**Walking toy robot with lights**

**Who it is for**
- Children from five up, bought mostly as a gift.
- We sell online only. The toy travels alone in a parcel, and one that arrives broken or won't walk comes back to us.

**What it does**
- Press a button on its front and it walks forward on table tops, wood or tile, with sound and a lit face.
- Its arms and head move as it walks. A child can also pose the arms, and they stay put.
- It looks like a fighter built from a red car. It fires nothing.

**Targets**
- Height: 180 mm.
- Mass: under 300 g with cells.
- Fits a carton of 140 x 100 x 200 mm inside, arms posed.
- Walks at 20 mm/s or more, also on tired cells.
- Runs on 3 V from ordinary household cells, for at least 2 hours of walking.

**Abuse**
- A child holds a leg while it walks: no damage.
- A hand leans on the standing toy with 50 N: no damage.
- Falls of 1 m, in the carton and out of it: it still walks.
- A cell put in the wrong way round does no harm.

**Rules**
- EN 71 and EN 62115 for Europe, ASTM F963 for the USA.
- Cells can be reached only with a tool, and no small part comes loose when they are changed.

**Volume and price**
- 100,000 a year.
- Sells at EUR 25. Cost packed, ex works: EUR 6 at most.

**Who makes it**
- A toy factory with moulding, tool making, printing, sewing and assembly. Its suppliers cover castings, sheet metal, turned and headed parts, springs, rubber, electronics, motors and packaging.

**Design reasoning**

**Staying upright at 180 mm**

The first question is how it walks. A true step puts all the weight on one foot. My feet stand 59 mm apart and are about 37 mm wide, so each inner edge is about 11 mm from the middle. The body would have to lean at least that far at every step, and a small error ends in a fall. I let it shuffle instead: both feet stay on the floor, the legs swing in opposition, and each foot rolls forward but not back.

Each foot has two 10 mm rollers, acetal with natural rubber treads, standing 1 mm below the sole. A pawl falls by its own weight into a 12-tooth ratchet on each, which saves four springs. Before a pawl catches, a foot can roll back one tooth, 31.4/12 = 2.6 mm.

The hip is 71 mm above the ankle. A crank with 2 mm throw, 24 mm from the hip, swings the leg asin(2/24) = 4.8 degrees each way. The foot moves 2 x 2 x 71/24 = 11.8 mm, and two feet give 23.7 mm a turn. A sole fixed to the leg would lift or dig in its toe by 35.5 x sin 4.8 = 3 mm, so a levelling link runs inside each leg, 9.5 mm behind hip and ankle. The parallelogram keeps the sole flat.

**One motor for legs, arms and head**

Separate motors for the arms would add mass, wires and cost. At EUR 6 there is one brushed motor, size 130, and everything else is linkage. Each leg's drive lever goes on above the hip to a pin on the shoulder hub. The pin is 32.6 mm from the hip and 15.8 mm from the shoulder, so 4.8 degrees at the hip becomes about 10 at the arm, against the leg. The left hub also carries a fork that pushes a clip on the neck and turns the head about 15 degrees each way.

Laid across the body, the motor's 25 mm can doesn't fit between levers that stand 11 mm each side of the middle. Upright, with its 15.1 mm flats across, it fits a gearbox 15.4 mm wide inside. The shaft then points down, and a 9-tooth pinion drives a 22-tooth crown gear. Three 11:27 stages follow, 36.1:1 in all.

The motor is wound for 6 V and run at 3 V. It stalls at 1.7 mN m and 0.5 A; a 3 V winding would ask about four times that current, too much for small cells. At 0.5 mN m and an assumed 65 % efficiency the crank gets 0.5 x 36.1 x 0.65 = 12 mN m at about 115 rpm. Dragging one foot on jammed rollers, under half the weight at a friction of 0.8, takes 0.94 N, or 0.94 x 71/24 x 2 = 5.6 mN m. The rest is for arms, head and stiff grease.

A held leg would stall the motor at 40 mN m on the crank, or 32 on cells down to 2.4 V, and a child pushing the foot would load the teeth from the other end. So the last wheel drives the crankshaft through six sloped dogs under a spring of 0.6 mm wire. I expect them to slip between 19 and 27 mN m; with 0.7 mm wire they could hold up to 47, and the motor would stall first. At 27 the eccentric pushes with 13.5 N, which is 4.6 N at the foot in mid stroke.

Gears, levers, hubs and links are moulded acetal, which runs on steel with a little grease. The 2 mm axles are cut wire, and gears and rollers turn on them with plain moulded bores; ball bearings would gain nothing here and cost money. The crankshaft is cold-headed with its hexagon and collar. Its two flats are opposite each other, so the eccentrics can only go on half a turn apart.

**Limbs that give way**

A fall or a rough hand lands on the arms first. Each arm is held on its hub by a squeezed 6 x 1.5 O-ring and slips round. The elbow has a 5 x 1.5 ring, which I estimate at 0.1 N m, to be tested. The arm's screws bear on keyed or solid ends, so posing can't undo them. The right forearm is a cannon that fires nothing, too long to hang beside the calf; a toothed cap on its hub limits that arm to 290 degrees and keeps it out of the leg's path.

Both hubs turn on one steel rod across the chest, and both legs on one 4 mm steel axle. With 50 N over the middle of the toy, each foot takes 25 N. If that rests on the front rollers, the parallelogram raises it to 25 x 26/9.5 = 68 N at the ankle, 18.7 mm outside the gearbox: 68 x 18.7/6.28 = 202 N/mm2 in the axle. Cold-drawn C10C yields at about 300.

**Skin, cells and wires**

The shells are ABS, 1.3 to 1.5 mm thick, injection moulded. Polypropylene is cheaper, but this toy has glued trim, and it takes glue badly. Every half draws straight from its seam; only the foot needs a slide, for the two holes across its collar. Feet, soles, links, levers, tyres and rims are the same left and right, which saves tools. The bonnet is the chest, doors are shields, and wheels sit on shoulders and calves. The visor is clear green polycarbonate in front of one 3 mm LED.

AA cells are 50.5 mm long, and the chest is about 51 mm wide inside, with no room for contacts. So it is two AAA cells in the back. Their door has four hooks that slide behind ledges in the back, and is locked by a captive M2.5 screw in a trapped steel nut. Ribs stand 0.5 mm in front of the plus contacts, so the flat end of a reversed cell doesn't touch.

The main board sits behind the waist, with a three-position switch, a resetting fuse next to the cell leads, and the sound chip on its own small supply, so that a starting motor doesn't reset it. No wire enters a limb. The lamp's pair runs through the hollow neck, and stops at 17 degrees keep it from being wrung.

**Putting it together**

The clutch is built up on its shaft and dropped into the right gearbox half with motor, axles and gears; the left half closes it. The links' rod and the hip axle are pressed through, and the arms' rod is slid in. Legs, arms and head are finished on the bench. Legs and arms are hung on the gearbox and the head is set above it, then the front closes over it. Motor, lamp and button leads have plugs of 4, 3 and 2 ways, so none fits the wrong socket, and slack to plug them with the back held open. Three screws hold the back. Two of them are under the cells.

**Against the brief**

Two changes called for below aren't in the model yet: the release in the levelling links, and stronger links, rod and hip axle.

- Height: met, 179.7 mm.
- Mass: met by estimate, about 240 g with cells.
- Carton: met. The toy is 123 mm wide over the shields and about 78 mm deep as posed.
- Speed: met by estimate, also on tired cells; the play decides, so it must be measured, on wood and on tile. With a full tooth lost at each step it gains 18.4 mm a turn, before play in the joints takes its share. Cells down to 2.4 V turn the crank at about 105 rpm. About 2 mm of play at each foot then leaves (18.4 - 2 x 2) x 105/60 = 25 mm/s, and 3 mm of play still 12.4 x 105/60 = 22 mm/s. This is why the gearing is no slower: at 63:1 the same cells would turn the crank at about 66 rpm, and 2 mm of play would leave 14.4 x 66/60 = 16 mm/s.
- Button, sound, lit face and posed arms: drawn, to be tested. The shoulder rings' grip has to be worked out against the arms' weight.
- Two hours: to be tested. I estimate 0.23 A, which gives about 3.5 hours from 0.8 Ah.
- Held leg: to be tested. The clutch slips in mid stroke, but at either end of the stroke the push goes straight through the crank's axis and can't turn it. There shaft and gearbox take the load, which has to be worked out for the shaft's 2.5 mm ends and their bearings before release.
- 50 N: not met with the hand over one foot, to be tested over the middle. If all of it rests on the rear rollers, each link carries 25 x 21.5/9.5 = 57 N. A straight bar of its section buckles near 108 N, but the link's slant adds bending, and its 3 mm rod sees at least 57 x 7.3/2.65 = 157 N/mm2. Over one foot the loads double: 113 N buckles the link, and 314 N/mm2 in the rod and, on the front rollers, 404 in the axle bend them. The link needs a thicker section, rod and axle a thicker one or harder steel.
- Falls: not met out of the carton, to be tested in it. The levelling link is the weak spot. It has no release, and 29 N pressing down on the tip of one toe, or 26 N up under the heel's edge, buckles it at the latest. A fall of 1 m brings 0.24 x 9.81 x 1 = 2.4 J, and 29 N would need 80 mm to stop that. Before the toy is sold, each link must get a sprung release that works in push and in pull, as a toe that lands first pulls the link. It must hold the 113 N of a hand over one foot, give before the link buckles or its rod bends, and return by itself; its spring and travel have to be worked out. It will add parts to each leg and play to the sole.
- Reversed cell: met by the ribs' sizes, to be tried with several makes.
- Cells behind a tool, no small part loose: met. The screw stays in the door, whose 2.15 mm hole holds back its 2.5 mm thread.
- Standards: to be tested.
- Cost: not costed. Parts, assembly and packing at 100,000 a year must be added up against the EUR 6. One motor, plain bearings, pawls without springs and shared left and right parts serve it.



design.py (build123d, millimetres) builds the pieces and their assembly, and ends with product, the parts list, where each made piece names the folder of its shop programs. Its other words: bodies: what moves as one, the first standing still; joins: how the copies of a body hold; joints: a tree, each at 0 in the pose drawn; flexible: thin and springy; stops: copies that meet at the end of a range; loops: pins that close a linkage; couples: gears, screws, belts and cables; followers: pushed along until they touch; rolls: how it runs on the floor; cables: drawn only; order: each copy with the way it comes from, and how far; show: about six seconds of the product at work; along: threaded on before the wire is fixed; pushed: stays until it is moved on; yearly: how many are made in a year; spec: the ratings, loads, sizes and flows of such a product; drives: what moves each axis. Part 1 of 4:

FILE: design.py
import functools
import math

from build123d import *

# The robot faces -y and its own left is +x. Limbs are drawn for the left side.

WALL = 1.5  # shells
GAP = 0.1  # between covers that lie on each other
DRAFT = 1  # degrees, on bosses, ribs and wells
LINE = 0.2  # depth of panel lines
BORE_TAPER = 0.01  # of deep holes, a side
SCREW_PILOT = 1.8  # for tapping screws 2.2
SCREW_CLEAR = 2.4
SCREW_WELL = 4.7  # for the head
SCREW_BOSS = 4.4
SCREW_FLOOR = 1.4  # under the head
WELL_WALL = 1.1
PEG, SMALL_PEG = 2.4, 1.6  # holes for the pegs of the glued trim
PEG_PLAY = 0.1
SHAFT = 2  # steel shafts and pins
SHAFT_HOLE, SHAFT_SEAT = 2.1, 2.05  # where they turn, and where they only stand
CLOSE, PRESSED = 0.06, 0.03  # on the diameter, where steel turns closely in a moulding, and where it is pressed in; these bores are gauged
LEAD_IN, WIDE_LEAD_IN = 0.3, 0.6  # chamfers of bores and shaft ends; the wide one where they meet unseen

X, Y, Z = Vector(1, 0, 0), Vector(0, 1, 0), Vector(0, 0, 1)
CUT = Mode.SUBTRACT


def box(u0, u1, v0, v1):
    return [(u0, v0), (u1, v0), (u1, v1), (u0, v1)]


# ---- axes, as (y, z)
SPLIT = 4  # y of the torso's seam
HIP = (-1, 85)
SHOULDER = (SPLIT, 133)
ELBOW = (SPLIT, 94)
ANKLE = (-3.5, 14)
NECK_Y = 1
THIGH_X, FOOT_X, ARM_X = 21.5, 29.5, 44  # seams of the limbs
SHIN_X, SPLAY = 31.3, 0.105  # the shin's seam at the floor, and how it leans in
SHOULDER_WHEEL, CALF_WHEEL = (6.4, 123), (14, 33.8)
RIGHT_ARM_LIFT = 24  # degrees ahead of the left arm
LEFT_BEND, RIGHT_BEND = 47, 6  # elbows

# ---- skins: half sections (x, z) at each y, from the crown round to the bottom
HEAD_FRONT = [
    (NECK_Y, [(0, 175.6), (7.8, 175.3), (10.2, 167), (10, 156), (8.8, 149.7), (0, 149.5)]),
    (-6, [(0, 174.8), (6.6, 174), (9.6, 166.4), (9.3, 156.2), (7.4, 149.9), (0, 149.7)]),
    (-10.8, [(0, 170.4), (5.2, 169.8), (7.8, 165.2), (7.2, 156.4), (4.6, 151.4), (0, 151.2)]),
    (-12, [(0, 169), (4.8, 168.6), (6.8, 165), (6, 156.5), (4, 152.4), (0, 152.1)]),
    (-15, [(0, 166), (2.6, 165.8), (3.8, 163.5), (3.3, 156.7), (2.4, 153.4), (0, 153.2)])]
HEAD_BACK = [HEAD_FRONT[0],
    (10, [(0, 175.3), (7.2, 175), (9.4, 167), (9.2, 156.5), (7.2, 150), (0, 149.8)]),
    (15.2, [(0, 174.4), (4.8, 174), (6.2, 167), (5.8, 158), (3.8, 153), (0, 152.6)])]
CREST = [  # plans (x, y) at each z
    (167.2, [(0, -16.6), (4.4, -15.4), (9, -10.5), (10.9, -6), (9.8, 6), (7.2, 18), (0, 18.4)]),
    (174.6, [(0, -10.6), (3.8, -9.8), (7.4, -6.8), (8.9, -3), (8.5, 6), (6.6, 17.7), (0, 18.1)]),
    ([178, 178, 178, 178, 178.4, 177.8, 177.8], [(0, -4), (3.2, -3.6), (5, -2), (6, 0.5), (6.4, 7), (5.4, 17), (0, 17.4)]),
    (179.2, [(0, 1), (2, 1.2), (3.4, 2), (4.2, 3.4), (4.4, 7), (3.8, 11), (0, 11.3)])]
CHEST = [(0, 149.2), (14, 149.5), (26, 150.6), (27.6, 140), (27.3, 115.6), (0, 115.3)]
BONNET = [(SPLIT, CHEST),
    (-15.5, [(0, 148.5), (14, 147.6), (25.4, 145.8), (27.1, 137), (26.8, 116.4), (0, 116.1)]),
    (-20, [(0, 147), (15, 145.3), (24.7, 143.4), (26.8, 135), (26.4, 124.2), (0, 123.9)]),
    ([-33.5, -28.5, -28, -26, -23.5, -31], [(0, 140.6), (16, 140.6), (23.4, 138.6), (25, 132), (25.8, 124.6), (0, 124.3)]),
    ([-35.6, -33.6, -33.4, -32.6, -31.5, -35], [(0, 137.6), (11.5, 136.8), (14.4, 135.4), (15.8, 131), (17, 125), (0, 124.7)]),
    (-36.6, [(0, 136), (2, 135.8), (3, 134.2), (3.2, 130), (2.8, 125.6), (0, 125.3)])]
BACK = [(SPLIT, CHEST),
    (21, [(0, 148.8), (14, 149), (25.7, 150), (27.2, 140), (26.9, 116.4), (0, 116.1)]),
    (29, [(0, 148.2), (14, 148.3), (25.4, 148.6), (26.8, 140), (26.5, 121), (0, 120.7)])]
TOWER = [(14.6, 144), (26.6, 144), (26, 151), (23.4, 168.2), (18, 168.2)]
TOWER_FRONT = [(SPLIT, TOWER), ([-5, -5, -3.4, 0.4, 0.4], [(15.2, 144.3), (26.3, 144.3), (25.7, 151), (23.2, 168), (18.3, 168)])]
TOWER_BACK = [(SPLIT, TOWER), (6.5, [(14.7, 144.1), (26.5, 144.1), (25.9, 151), (23.3, 168.1), (18.1, 168.1)]),
    ([17.5, 17.5, 17.2, 16.2, 16.2], [(15.2, 144.4), (26.1, 144.4), (25.5, 150.6), (24, 161), (17.4, 161)]),
    (20, [(15.6, 144.6), (25.8, 144.6), (25.3, 148), (24.8, 151.5), (16.6, 151.5)])]
WAIST = [(0, 132), (22.6, 132), (20.8, 110), (20.8, 80), (0, 80)]
WAIST_FRONT = [(SPLIT, WAIST),
    ([-16, -16, -13.6, -11, -11], [(0, 131.5), (21.8, 131.5), (20.2, 110), (20.2, 80.5), (0, 80.5)]),
    ([-24, -24, -19.7, -13.7, -13.7], [(0, 130.5), (10, 130.5), (10, 110), (10, 81.5), (0, 81.5)])]
WAIST_BACK = [(SPLIT, WAIST), (12.6, [(0, 131.7), (22.3, 131.7), (20.5, 110), (20.5, 80.3), (0, 80.3)]),
    (18, [(0, 131), (13.6, 131), (13.6, 110), (13.6, 81), (0, 81)])]
BELLY = [(-10, [(0, 129), (12.9, 129), (10.8, 106.4), (0, 106.2)]),
    ([-25.2, -25.2, -21, -21], [(0, 128.7), (11.6, 128.7), (9.6, 107), (0, 106.8)]),
    ([-28.6, -28.6, -23.2, -23.2], [(0, 128.4), (9.2, 128.4), (6.6, 108.4), (0, 108.2)])]
PELVIS = [(0, 112), (10.7, 112), (10.7, 94), (10.7, 82), (10.7, 72.2), (0, 72)]
PELVIS_FRONT = [(SPLIT, PELVIS),
    ([-18, -18, -19.8, -20.3, -19, -19], [(0, 111.5), (10.3, 111.5), (10.3, 94), (10.3, 82), (10.3, 72.7), (0, 72.5)]),
    ([-20, -20, -22.1, -23.5, -23.6, -23.6], [(0, 111), (6.8, 111), (6.8, 94), (6.8, 84.5), (6.4, 82), (0, 81.8)])]
PELVIS_BACK = [(SPLIT, PELVIS), (13, [(0, 111.7), (10.5, 111.7), (10.5, 94), (10.5, 82), (10.5, 72.6), (0, 72.4)]),
    (18.5, [(0, 111), (9.4, 111), (9.4, 94), (9.4, 86), (8.6, 82), (0, 81.8)])]
PACK = [(12, [(0, 124), (15.4, 124), (15.2, 99), (12.4, 88.6), (0, 88.4)]), (27, [(0, 123.7), (15, 123.7), (14.8, 99.2), (12.1, 89), (0, 88.8)]),
    (29.6, [(0, 123.4), (13.4, 123.4), (13.2, 99.6), (11, 90.4), (0, 90.2)])]

# ---- skins of the limbs: outlines (y, z, blend) on the seam, and levels (x, drawn in, blend) to each side
DRUM = [(-11.8, 68, 2), (-15.8, 82, 9), (-15, 96.5, 9), (-3, 101.8, 9), (9.5, 98.5, 9), (14.4, 86.5, 9), (11.4, 68, 3)]
DRUM_OUT = [([26.5, 28.4, 28.4, 28.4, 28.4, 28.4, 26.5], 0.4, 1.5), (31, [2.2, 2.2, 2.2, 2.2, 2.2, 2.2, 7], 1.2)]
DRUM_IN = [([17, 14.8, 14.8, 14.8, 14.8, 14.8, 17], 0.4, 1.5), (12.6, [1.8, 1.8, 1.8, 1.8, 1.8, 1.8, 7], 1.2)]
STUB = [(-11, 50, 1), (-11, 78, 1), (11.8, 78, 1), (11.8, 50, 1)]
CALF = [(-17.5, 62, 2), (-20.4, 46, 6), (-21.6, 26, 7), (-16.4, 13, 1.5), (-4, 10.4, 6), (12, 13.2, 3), (30.5, 17.4, 10), (34.5, 41, 10), (17, 55, 3), (13.8, 63.2, 2)]
KNEE = [(-19.4, 73.8, 1), (-24.6, 56.5, 0.8), (-18.6, 46.5, 1), (-9, 46, 1), (-7.4, 58, 2), (-14.6, 73.4, 1.5)]
CALF_SIDE = [  # from the seam
    ([6, 7.5, 7.5, 6.5, 9, 9.5, 10, 10, 7, 6], 0.3, 2),
    ([10.4, 12, 12.4, 11, 12.4, 13, 13.4, 13, 11, 10], [3.4, 3.6, 3.4, 0.7, 0.6, 0.7, 0.9, 1.4, 1.6, 0.7], 2.5),
    ([11.8, 13, 14.4, 15.4, 15.6, 15.5, 15.2, 13.4, 12.4, 11.7], [7.5, 9, 10, 4.5, 3.4, 3, 2.6, 3, 3.4, 2.4], 1.2)]
SLIM = {1: [0.74, 0.85, 1, 1, 1, 1, 1, 1, 0.92, 0.82], -1: [1] * 10}  # the outer side leaves room for the hand
KNEE_SLIM = {1: 0.84, -1: 1}
KNEE_SIDE = [([3.4, 6.8, 6, 7, 7, 3.8], 0.2, 0.8), ([7.6, 11.2, 11, 11.4, 11.2, 7.6], [1.8, 2.8, 0.8, 0.8, 0.8, 1.6], 0.8)]
FOOT_PLAN = [(0, -35.6), (2.6, -35.6), (3.2, -39), (12.6, -39), (13.8, -33), (16.2, -31.6), (18.4, -16), (18.4, 14), (13.4, 33), (6, 35.4), (0, 35.4)]
SOLE_Z, WELT_Z = 1, 4
INSTEP = [(WELT_Z, [(0, -30.6), (14.8, -30.2), (17.2, -16), (17.2, 13), (12.4, 31.4), (0, 33.8)]),
    ([9.9, 9.9, 10, 7, 6.4, 6.4], [(0, -28.8), (13, -28.4), (14.4, -18), (15, 11), (11.2, 30), (0, 32.4)]),
    ([11.9, 11.9, 10.6, 8.2, 6.9, 6.9], [(0, -22), (9.6, -21.6), (11.6, -13), (11.6, 9), (8.4, 22), (0, 23)])]
HEEL = [(WELT_Z, [(0, 8.6), (13.4, 8.6), (13.4, 19), (10.6, 30), (0, 30.6)]), ([8.8, 8.8, 10.2, 8.8, 8.8], [(0, 11.6), (12.8, 11.6), (12.8, 19.5), (10, 28.2), (0, 28.8)]),
    ([11.7, 11.7, 11.8, 11.9, 11.9], [(0, 16), (10.4, 16), (10.6, 19.6), (9, 23), (0, 23.3)])]
TOE = [(WELT_Z, [(3.8, -37.8), (11.8, -37.8), (13.4, -25), (3.4, -25)]), ([8, 8, 10.4, 10.4], [(4.6, -35.4), (10.8, -35.4), (12, -25.4), (4.2, -25.4)])]
COLLAR = [(0, -14.2, 3), (7.6, -13, 5), (8.9, -2, 5), (8.4, 10.6, 3), (0, 11.2, 3)]
COLLAR_TOP = 16
WING = [(-20.8, 120.2, 1), (-18, 135.5, 8), (-8.6, 148.4, 8), (4, 156, 8), (15.5, 157.4, 1.5), (28.6, 137.5, 1.5), (26.4, 129.5, 1), (-4, 122.5, 3)]
WING_OUT = [([51, 50.5, 49.5, 48, 47, 51, 51, 51], 0.6, 1.5), ([55, 54.4, 52.8, 51.5, 50.5, 54.6, 55, 55], [5.5, 5.5, 5.5, 5, 2.4, 2, 1.2, 1.2], 3),
    ([56.6, 55.8, 55, 54.5, 54.6, 55.5, 56, 56.5], [10, 11, 11, 11, 5, 4, 2, 2], 1.2)]
WING_IN = [(33.5, 0.5, 2), (29, [3.6, 3.6, 3.6, 3.6, 2.4, 2, 1, 1], 1.2)]
WING_DRUM = [(-8, 115.9, 0.6), (-9.6, 124, 5), (-5, 134, 2), (17, 134, 2), (21.4, 125, 4), (18, 118.4, 0.6), (0, 116.1, 1)]
CUFF = [(-14, 115.6, 1), (-14, 108.8, 1.5), (-4, 109.4, 1), (15, 112.4, 1.5), (16.5, 118, 1), (0, 115.8, 1)]
UPPER_ARM = [(-7.2, 114.6, 1), (-5.4, 102, 1), (-1.4, 95.8, 1), (8.5, 96.8, 2), (15, 107, 2), (15.2, 116.8, 1)]
# forearms and shields, about the elbow, hanging straight down
FOREARM = [(-3, -2, 1), (-6.6, -9, 1), (-4, -28.6, 1), (8.8, -28.6, 1), (10.4, -9, 2), (7, -2.6, 1)]
FIST = [(-5.4, -29.4, 2), (-7, -41.6, 2), (-2, -45.4, 2.5), (9.4, -44.6, 2.5), (9.6, -29.4, 2)]
DOOR_X = 13.2
LEFT_DOOR = [(-9.4, 6.2, 1), (-7.4, -53.6, 1.5), (-1.4, -55.6, 1), (14.4, -50.4, 1), (15.8, 0.8, 6), (9, 9.6, 6), (1.8, 12.2, 1.5)]
DOOR_SILL = [(8.6, -49, 0.6), (18.4, -49.2, 0.6), (29.8, 4.6, 0.6), (11, 0.4, 0.6)]
RIGHT_DOOR = [(-7.4, 7.6, 2), (-15, -5.8, 3), (-7.2, -49.6, 1), (-3, -52.6, 1), (5, -53, 2), (12, -46, 2), (11, 2, 3), (-1.4, 9.8, 1.5)]

# ---- torso
THIN = 1.3  # walls of the smaller shells
BELT_Z, BELT_TOP = 102.6, 110
PELVIS_X = 10.8  # where the waist's skirts begin
WAIST_ARCH = {-1: 3.4, 1: 2}  # over the belt, where the gearbox passes before and behind
PELVIS_SIDE = {-1: 94.6, 1: 88.2}  # top of its side walls, before and behind the seam
TOWER_PANEL = [(17, 152), (24.2, 151.4), (22.8, 163.6), (18.6, 163.6)]
TOWER_FLOOR = 0.6  # y of the seat for the insert
TOWER_LINE = box(16, 26, 165.2, 165.7)
TOWER_STUDS = [(20.7, 161.2, -4.8), (20.7, 155.2, -5.9)]  # x, z, y of the tip
TOWER_PEGS = [(20.6, 158.2), (20.6, 153.8)]
LAMP = [(17.4, 141), (22.2, 139.8), (23.7, 145.3)]
HOOD_EDGE = [(0, 139.2), (16.4, 140.8), (14.6, 145.8), (12, 148.2)]
HOOD_CREASE = [(2.2, 141.3), (4.6, 145.5), (9.4, 147.9)]
VENT = [(16.8, 134), (22, 135.2), (23.8, 129), (18.8, 129)]
VENT_FRAME = [(14.6, 135.2), (22.8, 136.8), (25.2, 127.6), (17.4, 127)]
GRILLE = [(0, 135.4), (10.6, 135.8), (13, 134), (15.2, 127.2), (0, 127.2)]
GRILLE_DEPTH = 2.4
NECK_D, NECK_PLAY = 10, 0.3
NECK_TURN, NECK_NOTCH = 17, (3.2, 7.4)  # to the stops; half the width and the reach of their notch
HUB_D, HUB_PLAY = 8, 0.2
HIP_AXLE_D, HIP_BOSS, HIP_THREAD = 4, 6.8, (2.5, 7)  # one steel axle carries both legs; the thread in each end and its depth
LINK_OFFSET = 9.5  # levelling links behind hips and ankles
LINK_ROD_D, LINK_EYE, LINK_HUB, LINK_BAR = 3, 5, (12.8, 19.8), (3.2, 4.2)  # the hub's ends in x; the bar's section
BUTTON = [(0, 123.6), (6.4, 123.6), (4.8, 112.2), (0, 112.2)]
BUTTON_RIBS = [(121.2, 4.8), (117.9, 4.4), (114.6, 4)]  # z, half width
BUTTON_FLANGE = [(0, 123.6), (7.3, 123.6), (5.4, 111.4), (0, 111.4)]
BUTTON_TRAVEL, BUTTON_PLAY, BUTTON_BACK = 0.25, 0.4, 2.7  # the play before its flange takes up the shells' tolerances
BUCKLE = [(0, 106), (5.4, 106), (6.4, 101), (6.4, 84.2), (4.6, 82.6), (0, 82.6)]
BUCKLE_BADGE = [(0, 104.2), (3.6, 104.2), (4.4, 101.4), (2.8, 98), (0, 98)]
BUCKLE_BARS = [box(-5.6, 5.6, 95.2, 96.4), box(-3.4, 3.4, 91.2, 92.2), box(-3.4, 3.4, 88, 89)]
BUCKLE_RIVETS = [(4.4, 93.2), (4.4, 85.6)]
BUCKLE_PEGS, BUCKLE_GAP = [97, 87], 0.08
HIP_WING = [(6, 110), (17, 110), (15.8, 104), (11.4, 101), (10.2, 95), (6, 95)]
RIVET_D, HIP_RIVETS, PELVIS_RIBS = 1.5, [(11.8, 107.2), (14.6, 107.2)], (74.2, 76, 77.8, 79.6)
HIP_WING_PEG = (13, 106.6)
BELT_TIP = [(17.3, 110), (19.6, 110), (19.6, 102.8), (18.6, 102.8), (11, 95.2), (11.7, 100.8), (16.1, 103.8)]
FLANK_RIBS = [(122, 14.2), (120.2, 14.8), (118.4, 15.4), (116.6, 16.2), (114.8, 17)]  # z, inner x
FLANK_HOSE = [(13.4, 120.3), (13.8, 118.4), (14.3, 116.6), (15, 114.9), (15.9, 113.3), (17, 111.8)]  # its beads
UNDER_NOSE = (-13.4, box(-24.4, 24.4, 110, 123.7))  # y of its floor, outline
WAIST_LUG = [(5.7, 122.4), (10, 122.4), (10, 126.2), (24.2, 126.2), (24.2, 135.8), (16.2, 135.8), (16.2, 133.6), (9.8, 133.6), (9.8, 129.6), (5.7, 127.6)]
WAIST_LUG_T = 1.1
BUTTON_BOARD_Y, BOARD_T = -19.8, 1  # its back
BUTTON_BOARD_SCREW = (13, 130.4)
BUTTON_BOARD = [(0, 138), (16, 138), (16, 126.4), (4.8, 126.4), (4.8, 114.6), (0, 114.6)]
WIRE_D, WIRE_HOLE = 0.8, 0.8
BUTTON_PADS = [(-10.2, 135.8), (-12.45, 135.8)]  # x, z
START_Z, START_H = 118.4, 1.5  # the start switch
BAY = box(-24.5, 24.5, 123.9, 145.7)  # for two AAA cells, 10.5 x 44.5
BAY_FLOOR, DOOR_Y, BACK_Y = 16.6, 27.6, 29
CELL_RIB = box(-18, 14, 134.2, 135.4)  # keeps the cells apart
CELL_Y, CELL_Z, CELL_LENGTH = 22, (129.3, 140.3), 44.3
CONTACT_X, CONTACT_T = 23.9, 0.5
CONTACT_W, CONTACT_TAB, CONTACT_TOP, CONTACT_R, CONTACT_BARB = 5.2, 3, 26.4, 0.15, 0.12
POLE_GUARD = 0.5  # stands before each plus contact, so that a cell put in the wrong way doesn't touch
CONTACT_EYE = (0.9, -2.9)  # diameter, place under the bay's floor
CELL_SPRING_D, CELL_SPRING_WIRE = 4.2, 0.4
DOOR_SCREW, DOOR_SLIDE, DOOR_HOOKS = (4.2, 118), 4.4, (-20.4, 16.4)  # it slides toward +x to open, and has a hook near each corner
DOOR = [(-25.3, 145.8), (25.3, 145.8), (25.3, 123.2), (7.7, 123.2), (7.7, 114.5), (0.7, 114.5), (0.7, 123.2), (-25.3, 123.2)]
HOOK_W, HOOK_T, HOOK_Z = 4, 1.2, [(144.2, 146.9), (122.1, 124.8)]
HOOK_SLOT_Z = [(145.6, 147.1), (121.6, 124)]  # the core's blades form the ledges through these
DOOR_RIB, DOOR_RIB_H = box(-19, 15, 134.2, 135.4), 2.4  # lies between the cells
DOOR_GRIP = (-2.4, 0, 2.4)
DOOR_BOSS, DOOR_BOSS_Y, DOOR_LIP = 5.4, (25.4, 30), (2.15, 1.4)  # the screw's thread is driven once through the lip, which then keeps it
CAPTIVE_SCREW = (8, 3, 1.8)  # M2.5: length, length of the thread, diameter of the waist
DOOR_SCREW_CLEAR = 3  # in the board, for the tip
NUT_AF, NUT_H, NUT_WALL = 5, 2, 1  # ISO 4032 M2.5; the screw draws it against the wall, and the board shuts its pocket
BOARD_Y, BOARD_Z, BOARD_SCREW = DOOR_BOSS_Y[0] - NUT_WALL - NUT_H, 111.4, (9.8, 112.5)  # its back and its origin; the screws stand clear of the plugs' way
BOARD = [(0, 122.2), (13, 122.2), (13, 99.5), (10.6, 91.6), (0, 91.6)]
WIRE_PADS = {"supply": [(8.4, 120.7), (11.7, 120.7)], "speaker": [(5.4, 112.2), (3.1, 112.2)]}  # x, z: plus, minus
SOCKETS, SOCKET_MOUTH = {"motor": (4, -6.4), "lamp": (3, 1), "button": (2, 7.4)}, 105.2  # ways and x; each takes only its own plug
SOCKET_BODY, PLUG_NOSE, PLUG_GRIP = (4.25, 2.9), (3, 1.9), (2, 2.7)  # JST SH, 1 mm pitch: lengths and heights
SPEAKER_Z, SPEAKER_Y = 102.4, 27.3
SOUND_HOLE, SOUND_RINGS = 2.3, [(3.5, 6), (6.9, 12)]  # radius, count
SWITCH_AT, SWITCH_DISH = (-6.6, 118), (4.6, 2.6, 28)  # half sizes and floor of the dish, which keeps the lever under the skin
BACK_PAD = (113.3, 123)  # z of the pad behind dish and door screw
BACK_SCREW, PELVIS_SCREW, WAIST_SCREW = (18.2, 141.6), 77.2, (17.6, 106.4)

# ---- head
FACE_FLOOR = -8.6  # y of the seat for visor and face
VISOR_Z = (163.6, 167)
VISOR_PLAN = [(0, -14.8), (3.8, -14), (7.8, -10.6), (9.2, -6.6), (0, -6.6)]
FACE = [(0, 163.4), (8.6, 163.4), (8.2, 160.2), (5.8, 159.6), (4.8, 155.6), (0, 155.2)]
FACE_FRONT = [([-14.2, -10, -10.4, -11.8, -12, -13.6], [(0, 163.2), (8, 163.2), (7.5, 160.4), (5.6, 159.8), (4.6, 155.8), (0, 155.4)]),
    ([-14.9, -14.9, -14.7, -14.6, -14.1, -14.1], [(0, 162.4), (3.2, 162.4), (3, 160.6), (2.8, 159.6), (2, 156.2), (0, 155.9)])]
FACE_PEGS, VISOR_PEG = [(2.6, 159), (-2.6, 159)], 4.6
CREST_EDGE = [(-6.8, 160), (-6.8, 171.6), (-4.6, 173.2), (4, 174.7), (22, 175.1), (22, 160)]  # y, z
CREST_SLOT, CREST_GROOVE = box(-1.8, 1.8, -10.4, -1.2), box(-1.8, 1.8, 4.8, 20)
CREST_BAND, CREST_STRAP = box(-3.9, 3.9, -19, 15), box(-10, 10, 1.4, 3)
BROW_STUD, BROW_STUD_D = (2.4, -13.8), 1
RIDGE_W, RIDGE_END = 3.2, -1.4
RIDGE = [(-9.6, 169), (-10, 172.6), (-8.4, 173.4), (-8, 174.3), (-6.4, 175), (-6, 175.9), (-4.4, 176.5), (-4, 177.4), (-2.4, 177.7), (RIDGE_END, 178.2),
         (RIDGE_END, 175.65), (NECK_Y, 175.6), (NECK_Y, 169)]
EAR = [(-5.2, 156.6), (-1.6, 168.4), (1, 171), (5, 171), (8.4, 168), (7.6, 163), (2.6, 158)]
HEAD_SCREW_Z, CREST_GAP = 169.6, 0.05
NECK_BORE, NECK_FLANGE, NECK_FLANGE_Z = 6, 11.8, (144.5, 145.6)
WIRE_GRIP = (1.9, 0.85)  # half the length and the width of the slot that grips the lamp's wires
CLIP_Z, CLIP_W, CLIP_GRIP, CLIP_MOUTH = (145.7, 147.2), 1.6, 0.3, 8  # the neck's friction clip
CLIP_PIN_X, CLIP_PIN_D = 6.8, 1.6  # runs in the rocker's fork
FORK_Z, FORK_GAP, FORK_D = 143.9, 1.85, 1.8
CHEEK_RIBS = (159.2, 160.8, 162.4)
EAR_DISC, EAR_DISC_D = (NECK_Y + 1, 165), 6.4
LED_AT = (0, -4.4, 165.3)

# ---- legs
HIP_RECESS = [(-10.6, 80), (-10.8, 89), (-7.4, 94.8), (3, 94.8), (8.6, 89), (8, 79), (2, 76.4), (-6, 76.4)]
HIP_RECESS_X, HIP_WELL, HIP_AXLE_END = 29.2, 7.4, 23.1
THIGH_BANDS = [(98.6, 4), (95.8, 4.4), (92, 4.4), (89, 4.4), (81.4, 4), (76.8, 4)]  # z, half width
THIGH_SCREW = (-2.6, 94.2)
LEVER_PEGS, LEVER_PEG = [(-8.6, 85), (4.4, 92.6)], 3.6
STUB_END, STUB_PEGS, STUB_PEG = 53.4, [(-6, 57.4), (1.4, 57.4)], 3
STUB_X = (16.6, 28.4)
SHIN_SCREWS = [(-15, 62.6), (-10.4, 21.3)]
KNEE_STUD, KNEE_STUD_D, KNEE_RIBS = (-22, 65), 8.2, (51.6, 53.8)
SHIN_PLATE = [(0, 45.2), (7, 45), (10.4, 41.4), (10.4, 29.6), (4, 17.2), (0, 17)]  # from the seam, z
PLATE_T, PLATE_BARS, PLATE_RIBS = 1.5, (39, 33.8), [28.6 - 1.6 * k for k in range(7)]
PLATE_PEGS = (38, 27)
SHIN_LINES = [[(-17.4, 41.8), (-13, 43), (-11.4, 50.4)], [(-17.8, 29), (-13.4, 28), (-12.2, 18.6), (-2, 15.4)]]
INNER_SHIN_LINE, SHIN_LADDER = [(-0.4, 61), (-0.2, 57), (3.6, 51)], [box(-16.6, -13.6, z, z + 0.8) for z in (32.4, 34.4, 36.4, 38.4)]
CALF_CRESCENT = [(-2.4, 42), (-4.8, 35), (-4.8, 29), (-2.8, 23.6), (-2, 24.4), (-2.6, 32), (-1, 39.6)]
CALF_BADGE, BADGE_RINGS, BADGE_RAYS = (8.6, 31), (5, 14.4), 8  # the relief on the inner side
WHEEL_X = {"calf": 45.6, "shoulder": 57.3}  # faces of the tyres
TYRE_D, TYRE_W, RIM_D, RIM_DEPTH, TREADS, SPOKES = 31.2, 11.8, 24, 3.6, 36, 5
WHEEL_TURN, BRAKE_PITS = 18, [(5.5, 0), (6.8, -0.6), (6.8, 0.6)]
WHEEL_KEY, RIM_PEG_AT = (4.2, 8, 2, 1.3), 7.5  # from, to, thickness, height; they keep tyre and rim from turning on their screw
HEEL_RIBS, HEEL_SPUR = (5.6, 9.2, 12.8), box(8.6, 13.4, 25.4, 27.6)
ANKLE_PIN, LINK_PIN = 24, 17  # the first is shut in by the shin, the second pressed into the foot
LINK_PIN_KNURL = (6.4, 8.2)  # at the end that goes in last
ROLLER_Y, ROLLER_D, ROLLER_SEAT, TREAD_W = (-20, 18), 10, 6.4, 6
TREAD_ROOM = 0.6  # hollowed out of the instep over the front tread
ROLLER_X, RATCHET_D, RATCHET_TEETH, PAWL_OFFSET = 4.4, 8, 12, 7.3
PAWL = [(0.6, 0.9), (-0.9, 0.5), (-3.6, 2.45), (-4.75, 2.5), (-4.3, 3.3), (-3, 3.7), (-1.4, 3)]  # its weight keeps it on the teeth
PAWL_Z, PAWL_JOURNAL = 4.75, 1.4  # thin, so that the pawl falls freely
PAWL_LIFT = 12  # degrees to its stop, from where its weight brings it back
AXLE_Z, AXLE = ROLLER_D / 2, 15.5
SOLE_SCREWS = [(4, -7), (-4, 1.2)]

# ---- arms
WING_SCREWS = [(-8.6, 136), (13.6, 147)]
WING_PAD, WING_SLOTS = box(35, 47.4, 127, 145), (128.6, 131, 133.4)  # x, z
WING_RIBS = (-2.8, 0.4, 3.6)  # y
WING_MARKS = [[(2.2, 148.8), (3.2, 145.4)], [(6.6, 150.6), (8.4, 148.6), (7, 146.6)], [(13.6, 148), (14.2, 142.4)]]
CUFF_BAR = box(37.6, 49, 111.4, 113)
ARCH_D, FLARE_D, FLARE_RISE = 32.6, 39.4, (0, 0, 1.3, 1)
HUB_SPIGOT, HUB_RING, RING_SQUEEZED = 6, (6, 1.5), 1.2  # O-ring 6 x 1.5
HUB_CAP, HUB_FLATS, HUB_KEY = 10.4, 4, 2  # the cap is keyed, so that posing doesn't undo its screw
ARM_STOP, STOP_REACH, STOP_TOOTH = (-77, 50), 6.7, 20  # bearing and width of the block in the cover; radius and width of the right cap's tooth
LUG = box(0, 13, 114, 127.4)
LUG_T = 1.5
ARM_SCREW, ARM_SCREW_RING = (39.2, 4, 107.4), 7.8
ARM_PAD, ARM_NOTCHES = box(40, 48, 98.4, 103), [[(8.2, 103.6), (10.4, 102.2)], [(9.6, 105.8), (11.8, 104.4)]]
ARM_RIBS = (0, 8)  # y; they tie the lug to the elbow's tongue
ELBOW_STOP = (8.4, -2.4)  # y, z from the elbow where the straight arm stops
EAR_D, TONGUE, ELBOW_PIVOT = 12.6, 2.4, 4.4
ELBOW_RING, ELBOW_SQUEEZED, ELBOW_PLAY = (5, 1.5), 1.25, 0.3  # O-ring 5 x 1.5, which holds the elbow with about 0.1 N m
EAR_X = 7.6
BARREL = [(0, -3.2), (4.2, -3.4), (4.7, -5.1), (7.6, -7.4), (8.8, -9), (8.8, -37.4), (7.4, -37.5), (7.4, -41), (4, -41.1), (0, -41.1)]  # r, z
MUZZLE = [(7.48, -37.6), (8.8, -37.6), (8.6, -42.2), (6, -44.2), (4.9, -49.6), (3.4, -49.6), (3.3, -47.6), (0, -47.6), (0, -46.3), (4.2, -46.3), (4.9, -43.4), (7.44, -41.4)]
BARREL_BLOCKS = [(-9.4, -19, 3.4, 0.8), (-20.4, -27, 3, 1), (-28.4, -37, 2.4, 0.7)]  # from, to, half width, height
BARREL_STRIPS = [box(-7.4, -4.6, -31, -18.6), box(4.6, 7.4, -31, -18.6), box(-7.2, -4.4, -17, -15.4)]
BARREL_PAD, BARREL_FINS, MUZZLE_KEYS = box(-2.6, 3.4, -28.2, -20.2), (-36.6, -34.4, -32.2), 8
CANNON_SCREWS = [(0.2, -14.5), (-2, -33.2)]
FIST_SCREW = (3.6, -35.2)
DOOR_SEAT, LEFT_DOOR_SCREWS, RIGHT_DOOR_SCREWS = 9.8, [(2.4, -13.4), (2.4, -22.6)], [(3.6, -10.4), (3.6, -33.2)]
RIGHT_DOOR_FLOOR = 2  # under the heads; it keeps the screws' points off the skin of the flatter right shield
SHIELD_RIB, SHIELD_RIB_T, SHIELD_RIB_OFFSET = [(-15.4, 6.4), (-14, 6.4), (-9.9, -5), (-9.9, -36), (-14.5, -46), (-15.4, -46)], 1.2, 1.6  # x, z; two, behind the right shield
FOREARM_PAD, FOREARM_RIBS, THUMB_PAD = box(-4.2, 4.2, -22.4, -10.4), (-14.8, -17.6), box(-3, 3, -41, -32)
SILL_LINE = [(18, -35.4), (25.6, -2.6), (21.4, -1.6)]
FINGER_LINES = (-2.6, 1.4, 5.4, 9.4)

# ---- the drive
MODULE, SHIFT, BACKLASH = 0.5, 0.3, 0.08
MOTOR_TEETH, CROWN_TEETH, PINION_TEETH, WHEEL_TEETH = 9, 22, 11, 27
CENTRES = MODULE * ((PINION_TEETH + WHEEL_TEETH) / 2 + SHIFT)
OUTPUT_CENTRES = CENTRES - 0.08  # the load opens the last mesh by the bearings' play, 0.17, which leaves a contact ratio of 1.18
MOTOR_PINION_W, GEAR_HUB, SECOND_WHEEL, THIRD_WHEEL = 4.6, 3.9, (-1.2, 0.8), (4.4, 6.3)
PINION_END = 1.1  # of crown and third gear, where the hub begins
GATE_DIMPLE, GATE_RING, ROLLER_GATES = (1.3, 0.3), 4.7, 2.3  # the pin gates tear off in dimples, on a face that rubs nothing there
MOTOR_PINION_BORE = SHAFT - 0.02  # the shaft's knurl cuts into it
CROWN_ROOT, CROWN_T = -MODULE * (MOTOR_TEETH / 2 + SHIFT + 1.3), 1.2
MOTOR_AT = (-8, 114.5)  # y of its shaft, z of its face
CROWN_AT = (MOTOR_AT[0], 101)
SECOND_GEAR_ANGLE = -39  # from the crown; its wheel clears the hip axle
CRANK_REACH, CRANK_LEAN, THROW = 24, 19, 2  # from the hip
CASE = [(-19.4, 140.9, 1), (5.4, 140.9, 2), (11, 128, 4), (15.9, 112, 4), (16.1, 104.6, 1), (18, 101, 2), (18, 95, 3), (14, 89.4, 1), (13.4, 81.2, 2), (-14.4, 81.2, 2), (-17.4, 96, 4),
        (-17.4, 109, 1), (-19.4, 114.6, 1)]
TROUGH, TROUGH_BACK = [(6.8, 138.4), (11.15, 128), (14.1, 118.4)], 15  # its floor; it holds the leads' slack behind the gearbox, away from hubs and levers
CASE_X, CASE_WALL, GEAR_X, ROD_BOSS_X = 8.9, 1.2, 6.3, 4.6
AXLE_BOSS, AXLE_GRIP = 4.3, 2.7  # in the right half's long seats the axles stand upright within 0.3, and the left half's lead-ins catch 0.7
CASE_SCREWS = [(6.4, 122.4), (-10.6, 85.1)]
JOURNAL, CAM_D, JOURNAL_X, JOURNAL_PLAY = 5, 8, 7, 0.12  # the eccentrics' hubs run in the case
CRANK_D, CRANK_END, CRANK_FLAT, CRANK_FLAT_X = 2.5, 11.8, 0.8, 7.2  # the flats lie opposite each other, so the eccentrics fit only half a turn apart
CRANK_HEX, CRANK_HEX_X, CRANK_COLLAR = 2.6, (-4.8, 1.2), 3.8  # the clutch plate slides on the hexagon
OUTPUT_FACE, OUTPUT_JOURNAL = 3.7, 3.1
SPRING_SEAT, SPRING_WASHER = -5.4, (2.7, 6, 0.5)  # ISO 7089 M2.5; collar and clip keep the spring's thrust within the shaft
E_CLIP = (2, 5, 0.4)  # JIS B 2805, size 2: groove, outside, thickness
MOTOR_TAB = 6.6  # from its axis
CLUTCH_D, CLUTCH_TEETH, CLUTCH_X, CLUTCH_DEPTH, CLUTCH_T, CLUTCH_RAMP = 8.8, 6, 0.9, 0.5, 1.3, 25
CLUTCH_SPRING_D, CLUTCH_SPRING_WIRE = 5.8, 0.6
CLUTCH_HUB = (4.4, 4.3)  # diameter, length: it guides the spring, and stops on the washer once the dogs are 0.2 clear
LEVER = [(-12, 82), (-12, 88.6), (-2.6, 99), (-1.6, 110), (0.2, 120.2), (8.6, 119.2), (13.9, 112), (13.6, 105), (7.4, 90.6), (3.8, 88), (3.8, 80.4), (-6, 80.2)]
LEVER_X = (11, DRUM_IN[-1][0])
HUB_PIN, HUB_PIN_D, HUB_PIN_END = (SPLIT, 117.2), 2.8, 9.6  # its tip in x stands well through the lever's fork, since lever and hub both float sideways
HUB_ARM_X = (12.8, 14.5)
SHOULDER_ROD, LEVELLING_ROD = 46, 39
ROD_KNURL = (-CASE_X, CASE_X)  # straight, on hip axle and levelling rod, where they are pressed through the gearbox

# ---- bought units
DC_MOTOR_D = 20.1  # can diameter
DC_MOTOR_FLATS = [15.1]  # thickness over the can's flats; none if it is round
DC_MOTOR_BODY = 25  # length of the can and its end cap
DC_MOTOR_CAP = 5  # length of the end cap
DC_MOTOR_TABS = 3  # length of the terminals behind it
DC_MOTOR_SHAFT = 2  # shaft diameter, round
DC_MOTOR_SHAFT_L = 9  # shaft's end from the front
DC_MOTOR_KNURL = (12, 0.05, 5)  # straight ridges, their height over the shaft, their length
DC_MOTOR_BOSS = 6.1  # boss round the shaft, diameter
DC_MOTOR_BOSS_H = 1.6  # boss height
SPEAKER_D = 20  # outside diameter
SPEAKER_H = 4  # depth over all
SPEAKER_RIM = 1.6  # width of the gasket on the rim
SPEAKER_RIM_H = 0.5  # gasket thickness
SPEAKER_TRAY = 2  # basket depth, rim to floor
SPEAKER_FLOOR = 14.6  # diameter of the basket's floor
SPEAKER_CUP = 10  # magnet cup diameter
SPEAKER_VENT = 1.6  # vents in the floor
SWITCH_BODY, SWITCH_STEP, SWITCH_LEVER = (10.6, 4.4, 4.5), 2, 2.5
SWITCH_PINS = [(k * SWITCH_STEP / 2, v) for v in (-1.2, 1.2) for k in (-3, -1, 1, 3)]  # two poles


# ---------------------------------------------------------------- sculpted bodies

def spot(way, u, v, h):
    """The point at height h on the axis "x" (u, v = y, z), "y" (x, z) or "z" (x, y)."""
    return Vector({"x": (h, u, v), "y": (u, h, v), "z": (u, v, h)}[way])


def both(half):
    """An outline from its +x half; points on the middle stand once."""
    return [*half, *[(-p[0], *p[1:]) for p in half[::-1] if p[0]]]


def drawn_in(outline, by):
    """The outline with each side moved inward; by: one distance, or one a side, starting after the first point."""
    n = len(outline)
    by = by if isinstance(by, (list, tuple)) else [by] * n
    sides = [(outline[(i + 1) % n][0] - p[0], outline[(i + 1) % n][1] - p[1]) for i, p in enumerate(outline)]
    hand = math.copysign(1, sum(p[0] * s[1] - p[1] * s[0] for p, s in zip(outline, sides)))
    normals = [(-hand * dv / math.hypot(du, dv), hand * du / math.hypot(du, dv)) for du, dv in sides]
    out = []
    for i, p in enumerate(outline):
        (a, b), (c, d), e, f = normals[i - 1], normals[i], by[i - 1], by[i]
        det = a * d - b * c
        du, dv = ((e * d - b * f) / det, (a * f - e * c) / det) if abs(det) > 0.02 else (c * f, d * f)
        out.append((p[0] + du, p[1] + dv, *p[2:]))
    return out


def ring(way, h, outline):
    """A section of a sculpted body; h: one height, or one a point."""
    heights = h if isinstance(h, (list, tuple)) else [h] * len(outline)
    return [spot(way, p[0], p[1], k) for p, k in zip(outline, heights, strict=True)]


def plane_of(points):
    middle = sum(points, Vector()) / len(points)
    return middle, sum(((a - middle).cross(b - middle) for a, b in zip(points, points[1:] + points[:1])), Vector()).normalized()


def moved_by(normals, by, fixed=None, fixed_by=0):
    """The step that moves the faces round a corner by the same distance; along the normal "fixed" it is fixed_by exactly."""
    rows = [(n, 1, by) for n in normals] + ([(fixed, 1e6, fixed_by)] if fixed is not None else [])
    mean = sum(normals, Vector()).normalized() * by
    columns = [sum((n * (w * n.dot(e)) for n, w, _ in rows), e * 0.08) for e in (X, Y, Z)]
    load = sum((n * (w * d) for n, w, d in rows), mean * 0.08)
    a, b, c = columns
    step = Vector(load.dot(b.cross(c)), load.dot(c.cross(a)), load.dot(a.cross(b))) / a.dot(b.cross(c))
    return step + fixed * (fixed_by - step.dot(fixed)) if fixed is not None else step


def blends(lengths, radii):
    """For each side, the shares of its length that the blends at its two ends take."""
    shares = [(a / s, b / s) for s, a, b in zip(lengths, radii, radii[1:])]
    return [(a / (a + b), b / (a + b)) if a + b > 0.85 else (a, b) for a, b in shares]


def spans(points, shares):
    """The poles of the straight runs and the blends along a line of points."""
    out = []
    for i, (a, b) in enumerate(shares):
        p, q = points[i], points[i + 1]
        if a + b < 0.999:
            out.append([p + (q - p) * a, q + (p - q) * b])
        if b and i + 2 < len(points):
            out.append([q + (p - q) * b, q, q + (points[i + 2] - q) * shares[(i + 1) % len(shares)][0]])
    return out


class Form:
    """A moulded form, lofted through sections that rise from its parting face to a flat crown, with all its creases blended.
    corners: how far the blend reaches at each point of a section; edges: the same at each section after the first.
    Called with a depth, it gives the solid that lies so far under the skin, and reaches "past" beyond the parting."""

    def __init__(self, sections, corners, edges):
        self.rings, n = [list(r) for r in sections], len(sections[0])
        foot, self.up = plane_of(self.rings[0])
        crown, self.top = plane_of(self.rings[-1])
        self.hand = math.copysign(1, self.up.dot(crown - foot))
        self.up, self.top = self.up * self.hand, self.top * self.hand
        self.rings[-1] = [p - self.up * ((p - crown).dot(self.top) / self.up.dot(self.top)) for p in self.rings[-1]]
        corners = list(corners) if isinstance(corners, (list, tuple)) else [corners] * n
        self.round = blends([sum((r[(i + 1) % n] - r[i]).length for r in self.rings) / len(self.rings) for i in range(n)], corners + corners[:1])
        self.rise = blends([sum((q - p).length for p, q in zip(a, b)) / n for a, b in zip(self.rings, self.rings[1:])], [0, *edges])
        self.crown_edge = min(edges[-1], 1.2)

    def sections(self, depth, past):
        rings, n = self.rings, len(self.rings[0])
        faces = [[((b[(i + 1) % n] - a[i]).cross(b[i] - a[(i + 1) % n]) * self.hand).normalized() for i in range(n)] for a, b in zip(rings, rings[1:])]
        ends = {0: (self.up, 0), len(rings) - 1: (self.top, -depth)}
        rings = [[p + moved_by([f[j] for f in faces[max(k - 1, 0):k + 1] for j in (i - 1, i)], -depth, *ends.get(k, ())) for i, p in enumerate(r)] for k, r in enumerate(rings)] if depth else list(rings)
        rings[0] = [p + (p - q) * (past / (q - p).dot(self.up)) for p, q in zip(rings[0], rings[1])]
        return rings

    @functools.cache
    def __call__(self, depth=0.0, past=0.0):
        rings, rise = self.sections(depth, past), self.rise
        if self.crown_edge:
            last = rings[-1]
            inward = [self.top.cross(q - p).normalized() * self.hand for p, q in zip(last, last[1:] + last[:1])]
            reach = min(self.crown_edge, 0.3 * min((q - p).length for p, q in zip(last, last[1:] + last[:1])) + 0.1)
            rings, rise = rings + [[p + moved_by([inward[i - 1], inward[i]], reach, self.top) for i, p in enumerate(last)]], rise + [(1, 0)]
        around = [spans(r + r[:2], self.round) for r in rings]
        grid = [list(zip(*[spans([r[i][j] for r in around], rise) for j in range(len(around[0][i]))])) for i in range(len(around[0]))]
        faces = [Face.make_bezier_surface([list(line) for line in patch]) for strip in grid for patch in strip]
        for k in (0, -1):
            rims = [[line[k] for line in strip[k]] for strip in grid]
            faces.append(Face(Wire([Edge.make_bezier(*p) if len(p) == 3 else Edge.make_line(*p) for p in rims])))
        return Solid(Shell(faces)).fix()


def cushion(way, base, outline, levels):
    """A form on an outline (u, v, blend); each level is (height, how far it is drawn in, blend)."""
    return Form([ring(way, base, outline), *[ring(way, h, drawn_in(outline, by)) for h, by, _ in levels]], [p[2] for p in outline], [r for *_, r in levels])


# ---------------------------------------------------------------- features of mouldings

def prism(way, a, b, outline, lean=0.0, r=0.0):
    """An outline at height a, carried to height b; its sides lean in by so many degrees (out, if negative)."""
    def wire(h, points):
        loop = Wire.make_polygon(ring(way, h, points))
        return Face(loop).fillet_2d(r, loop.vertices()).outer_wire() if r else loop
    if not lean:
        return Solid.extrude(Face(wire(a, outline)), spot(way, 0, 0, b - a))
    return Solid.make_loft([wire(a, outline), wire(b, drawn_in(outline, abs(b - a) * math.tan(math.radians(lean))))], ruled=True)


def other_side(outline):
    return [(-u, v) for u, v, *_ in outline]


def twins(outline):
    return [outline, other_side(outline)]


def stroke(points, width):
    """The outline of a band along a line of points."""
    runs = [(Vector(*q) - Vector(*p)).normalized().cross(Z) for p, q in zip(points, points[1:])]
    sides = [(a + b) * (width / 2 / (1 + a.dot(b))) for a, b in zip(runs[:1] + runs, runs + runs[-1:])]
    return [(p[0] + s * n.X, p[1] + s * n.Y) for s in (1, -1) for p, n in list(zip(points, sides))[::s]]


def pin(at, way, d, length, lean=DRAFT):
    """A round pin, d across where it starts; it narrows as it goes (widens, if lean is negative)."""
    start = Plane(Vector(at), z_dir=way)
    return Solid.make_cone(d / 2, d / 2 - length * math.tan(math.radians(lean)), length, start) if lean else Solid.make_cylinder(d / 2, length, start)


def turned(profile, at=(0, 0, 0), way=Z):
    """A profile (r, height) turned about an axis."""
    return Solid.revolve(Face(Wire.make_polygon([(r, 0, h) for r, h in profile])), 360, Axis.Z).moved(Plane(Vector(at), z_dir=way).location)


def bore(at, way, d, length, mouth=LEAD_IN, far=None):
    """A hole with a lead-in at its mouth; "far" is the chamfer at the other end of one that goes through."""
    r = d / 2
    end = [(r, length), (0, length)] if far is None else [(r, length - far), (r + far + 0.2, length + 0.2), (0, length + 0.2)]
    return turned([(0, -0.2), (r + mouth + 0.2, -0.2), (r, mouth), *end], at, way)


def peg(at, way, d, length, lead=LEAD_IN):
    return turned([(0, 0), (d / 2, 0), (d / 2, length - lead), (d / 2 - lead, length), (0, length)], at, way)

def toward(at, reach, degrees):
    return at[0] + reach * math.cos(math.radians(degrees)), at[1] + reach * math.sin(math.radians(degrees))


def hexagon(at, across_flats):
    return [toward(at, across_flats / math.sqrt(3), 60 * k) for k in range(6)]


def inside(shapes, body):
    """What of each shape lies in the body."""
    return [s for shape in shapes for found in [shape.intersect(body)] if found for s in found.solids()]


def outside(shapes, *bodies):
    """What of each shape lies clear of the bodies."""
    return [s for shape in shapes for s in shape.cut(*bodies).solids()]


def pocket(way, floor, mouth, outline, grow=0.0, r=0.0):
    """A drafted recess; grown, it is the wall that backs it."""
    return prism(way, floor - math.copysign(grow, mouth - floor), mouth, drawn_in(outline, -grow), -DRAFT, r and r + grow)


def round_pocket(at, way, d, depth, grow=0.0):
    return pin(Vector(at) - way * grow, way, d + 2 * grow, depth + grow, -DRAFT)


class Fixing:
    """A tapping screw that runs along "way" and joins two mouldings where they meet "at"."""

    def __init__(self, at, way, length=6.5, floor=SCREW_FLOOR):
        self.at, self.way, self.length, self.floor = Vector(at), Vector(way), length, floor
        self.head = self.at - self.way * floor
        self.place = Plane(self.head, z_dir=-self.way).location

    def tube(self, depth=30):
        return pin(self.at, -self.way, SCREW_WELL + 2 * WELL_WALL, depth, -0.7)

    def socket(self):
        """Stands on the tube's end and centres the boss, so that the seam lines up."""
        r, rim = SCREW_BOSS / 2 + 0.08, SCREW_WELL / 2 + WELL_WALL - 0.05
        return turned([(r, -0.3), (r, 0.6), (r + 0.25, 1), (rim - 0.05, 1), (rim, -0.3)], self.at, self.way)

    def well(self, grow=0.0, depth=32):
        return pin(self.head + self.way * grow, -self.way, SCREW_WELL + 2 * grow, depth, -0.7)

    def hole(self):
        return pin(self.at + self.way * 0.3, -self.way, SCREW_CLEAR, self.floor + 0.6, 0)

    def boss(self, depth=24):
        return pin(self.at, self.way, SCREW_BOSS, depth, -0.7)

    def pilot(self, depth):
        return turned([(0, -0.5), (1.15, -0.5), (1.15, 0), (SCREW_PILOT / 2, 0.3), (SCREW_PILOT / 2 - depth * BORE_TAPER, depth), (0, depth)], self.at, self.way)


def sink_screws(fixings, form, room=None):
    """Wells for the heads, on the moulding in hand. room: what the other half leaves free for the sockets, where that is tight."""
    sockets = [f.socket() for f in fixings]
    add(inside([f.tube() for f in fixings], form(0.7)) + (inside(sockets, room) if room else sockets))
    add([cut for f in fixings for cut in (f.well(), f.hole())], mode=CUT)


def boss_screws(fixings, form, depth=12):
    """Bosses for the threads, cored down to the wall, on the moulding in hand."""
    add(inside([f.boss() for f in fixings], form(0.7, 12)))
    add(inside([f.pilot(depth) for f in fixings], form(1.1, 13)), mode=CUT)


def lofted(way, table, corners, edges, mirrored=True):
    """A form through a table of (height, section); half sections are mirrored."""
    whole = lambda h, half: ring(way, [p[2] for p in both([(*p, k) for p, k in zip(half, h)])] if isinstance(h, list) else h, both(half))
    if mirrored and isinstance(corners, list):
        corners = [p[1] for p in both([(p[0], r) for p, r in zip(table[0][1], corners)])]
    return Form([whole(h, s) if mirrored else ring(way, h, s) for h, s in table], corners, edges)


def seam(z):
    """The x of the shin's seam."""
    return SHIN_X - SPLAY * z


def leaning(outline, heights):
    return [seam(p[1]) + h for p, h in zip(outline, heights or [0] * len(outline))]


def flipped(shape):
    """The same shape for the other side."""
    return shape.mirror(Plane.YZ)


head_front = lofted("y", HEAD_FRONT, [2, 2, 4, 3, 2.5, 2], [3, 1, 1, 0.8])
head_back = lofted("y", HEAD_BACK, [2, 2, 4, 3, 2.5, 2], [4, 1.2])
crest = lofted("z", CREST, [1.5, 1, 3, 3, 5, 1, 1], [3, 2, 1])
bonnet = lofted("y", BONNET, [1, 3, 0.8, 4, 0.8, 2], [6, 1.2, 0.8, 0.6, 0.4])
back = lofted("y", BACK, [1, 3, 0.8, 4, 0.8, 2], [2, 0.8])
tower_front = lofted("y", TOWER_FRONT, 0.8, [0.6], False)
tower_back = lofted("y", TOWER_BACK, 0.8, [0.8, 1, 0.6], False)
waist_front = lofted("y", WAIST_FRONT, [1, 1, 3, 1, 1], [2.5, 1])
waist_back = lofted("y", WAIST_BACK, [1, 1, 3, 1, 1], [1.5, 1])
belly = lofted("y", BELLY, 0.6, [0.6, 0.5])
pelvis_front = lofted("y", PELVIS_FRONT, 0.8, [0.8, 0.6])
pelvis_back = lofted("y", PELVIS_BACK, 0.8, [1, 0.8])
pack = lofted("y", PACK, 1.5, [1.2, 0.8])
drum = {1: cushion("x", THIGH_X, DRUM, DRUM_OUT), -1: cushion("x", THIGH_X, DRUM, DRUM_IN)}
stub = {1: cushion("x", THIGH_X, STUB, [(28.4, 0.2, 0.8)]), -1: cushion("x", THIGH_X, STUB, [(16.6, 0.15, 0.8)])}
calf = {s: cushion("x", leaning(CALF, 0), CALF, [(leaning(drawn_in(CALF, by), [s * k * f for k, f in zip(h, SLIM[s])]), by, r) for h, by, r in CALF_SIDE]) for s in (1, -1)}
knee = {s: cushion("x", leaning(KNEE, 0), KNEE, [(leaning(drawn_in(KNEE, by), [s * k * KNEE_SLIM[s] for k in h]), by, r) for h, by, r in KNEE_SIDE]) for s in (1, -1)}
instep = lofted("z", INSTEP, [1, 0.8, 7, 7, 2, 2], [1, 1])
heel = lofted("z", HEEL, [1, 0.8, 4, 1, 1], [3, 1])
collar = cushion("z", WELT_Z, both(COLLAR), [(COLLAR_TOP, [0.3, 0.3, 0.3, 1.8, 1.8, 0.3, 0.3, 0.3], 0.8)])
toe = lofted("z", TOE, 0.8, [0.8], False)
wing = {1: cushion("x", ARM_X, WING, WING_OUT), -1: cushion("x", ARM_X, WING, WING_IN)}
wing_drum = cushion("x", ARM_X, WING_DRUM, [(35.4, 0.2, 1)])
cuff = {1: cushion("x", ARM_X, CUFF, [(49.5, 0.3, 2), (53, [3, 0.6, 0.6, 1, 0.6, 0.6], 0.6)]), -1: cushion("x", ARM_X, CUFF, [(37.2, 0.3, 1), (35.6, [1.6, 0.6, 0.6, 1, 0.6, 0.6], 0.6)])}
upper_arm = {s: cushion("x", ARM_X, UPPER_ARM, [(ARM_X + s * 4.6, 0.3, 1), (ARM_X + s * 6.4, [1.6, 1.6, 1, 1.6, 1.2, 0.5], 0.8)]) for s in (1, -1)}
forearm = {s: cushion("x", 0, FOREARM, [([s * h for h in (6, 6, 5, 5, 6, 6)], 0.3, 1), ([s * h for h in (8.2, 8, 6.8, 6.8, 8, 8.2)], [2, 2, 0.6, 2, 2, 0.6], 0.8)]) for s in (1, -1)}
fist = {s: cushion("x", 0, FIST, [(s * 5, 0.3, 1.6), (s * 7, 1.8, 1.2)]) for s in (1, -1)}
left_door = cushion("x", DOOR_X, LEFT_DOOR, [(16.4, [1.4, 0.3, 0.3, 0.3, 0.3, 0.3, 0.3], 0.8), (18.6, [5.6, 1.2, 1, 3, 3, 2, 1], 1)])
door_sill = cushion("x", DOOR_X, DOOR_SILL, [(16, [0.3, 1.4, 0.4, 0.3], 0.6)])
right_door = cushion("x", -DOOR_X, RIGHT_DOOR, [(-14.8, 0.3, 0.8), (-16.2, 1.6, 1)])


def about(axis, degrees):
    """A turn about an axis along x; forward is positive."""
    return Pos(0, *axis) * Rot(-degrees, 0, 0) * Pos(0, -axis[0], -axis[1])


right_arm = about(SHOULDER, RIGHT_ARM_LIFT)
left_forearm = Pos(ARM_X, *ELBOW) * Rot(-LEFT_BEND, 0, 0)
right_forearm = right_arm * Pos(-ARM_X, *ELBOW) * Rot(-RIGHT_BEND, 0, 0)


# ---------------------------------------------------------------- torso

back_screws = [Fixing((s * BACK_SCREW[0], -8, BACK_SCREW[1]), -Y) for s in (1, -1)]
pelvis_screw = Fixing((0, -8, PELVIS_SCREW), -Y)
waist_screws = [Fixing((s * WAIST_SCREW[0], SPLIT, WAIST_SCREW[1]), -Y) for s in (1, -1)]
button_board_screws = [Fixing((s * BUTTON_BOARD_SCREW[0], BUTTON_BOARD_Y - BOARD_T - WAIST_LUG_T, BUTTON_BOARD_SCREW[1]), -Y, floor=BOARD_T + WAIST_LUG_T) for s in (1, -1)]
board_screws = [Fixing((s * BOARD_SCREW[0], BOARD_Y, BOARD_SCREW[1]), Y, floor=BOARD_T) for s in (1, -1)]


def saddle(way, at, d, reach):
    """A U that takes a journal lying across the torso and opens toward the seam."""
    y, z = at
    run = SPLIT - y + way * -1
    return [pin((-reach, y, z), X, d, 2 * reach, 0)] + ([prism("x", -reach, reach, [(y, z - d / 2), (y + run, z - d / 2 - 0.1), (y + run, z + d / 2 + 0.1), (y, z + d / 2)])] if y != SPLIT else [])


def neck_seat(slot):
    """The bonnet's share opens toward the seam; the back's has the notch for the neck's key."""
    d, (half, reach) = NECK_D + NECK_PLAY, NECK_NOTCH
    outline = [(d / 2, NECK_Y), (d / 2 + 0.1, 6)] if slot else [(half, NECK_Y), (half, NECK_Y + reach)]
    return [pin((0, NECK_Y, 146), Z, d, 6, 0), prism("z", 146, 152, both(outline))]


def grille(grow=0.0):
    return outside([prism("y", -26, -40, drawn_in(both(GRILLE), -grow), -DRAFT)], bonnet(0, 1).translate(Y * (GRILLE_DEPTH + grow)))


def under_nose(grow=0.0):
    return pocket("y", UNDER_NOSE[0], -24, UNDER_NOSE[1], grow)


def vents():
    return [prism("y", -18, -40, o, -DRAFT) for o in twins(VENT)]


def tower_seats(grow=0.0):
    return [pocket("y", TOWER_FLOOR, -7, o, grow) for o in twins(TOWER_PANEL)]


def bonnet_openings(more=0.0):
    return [*inside([waist_front(-GAP - more, 1)], prism("y", 6, -30, box(-26, 26, 110, 127.4), DRAFT)), *saddle(-1, SHOULDER, HUB_D + HUB_PLAY, 30), *neck_seat(True)]
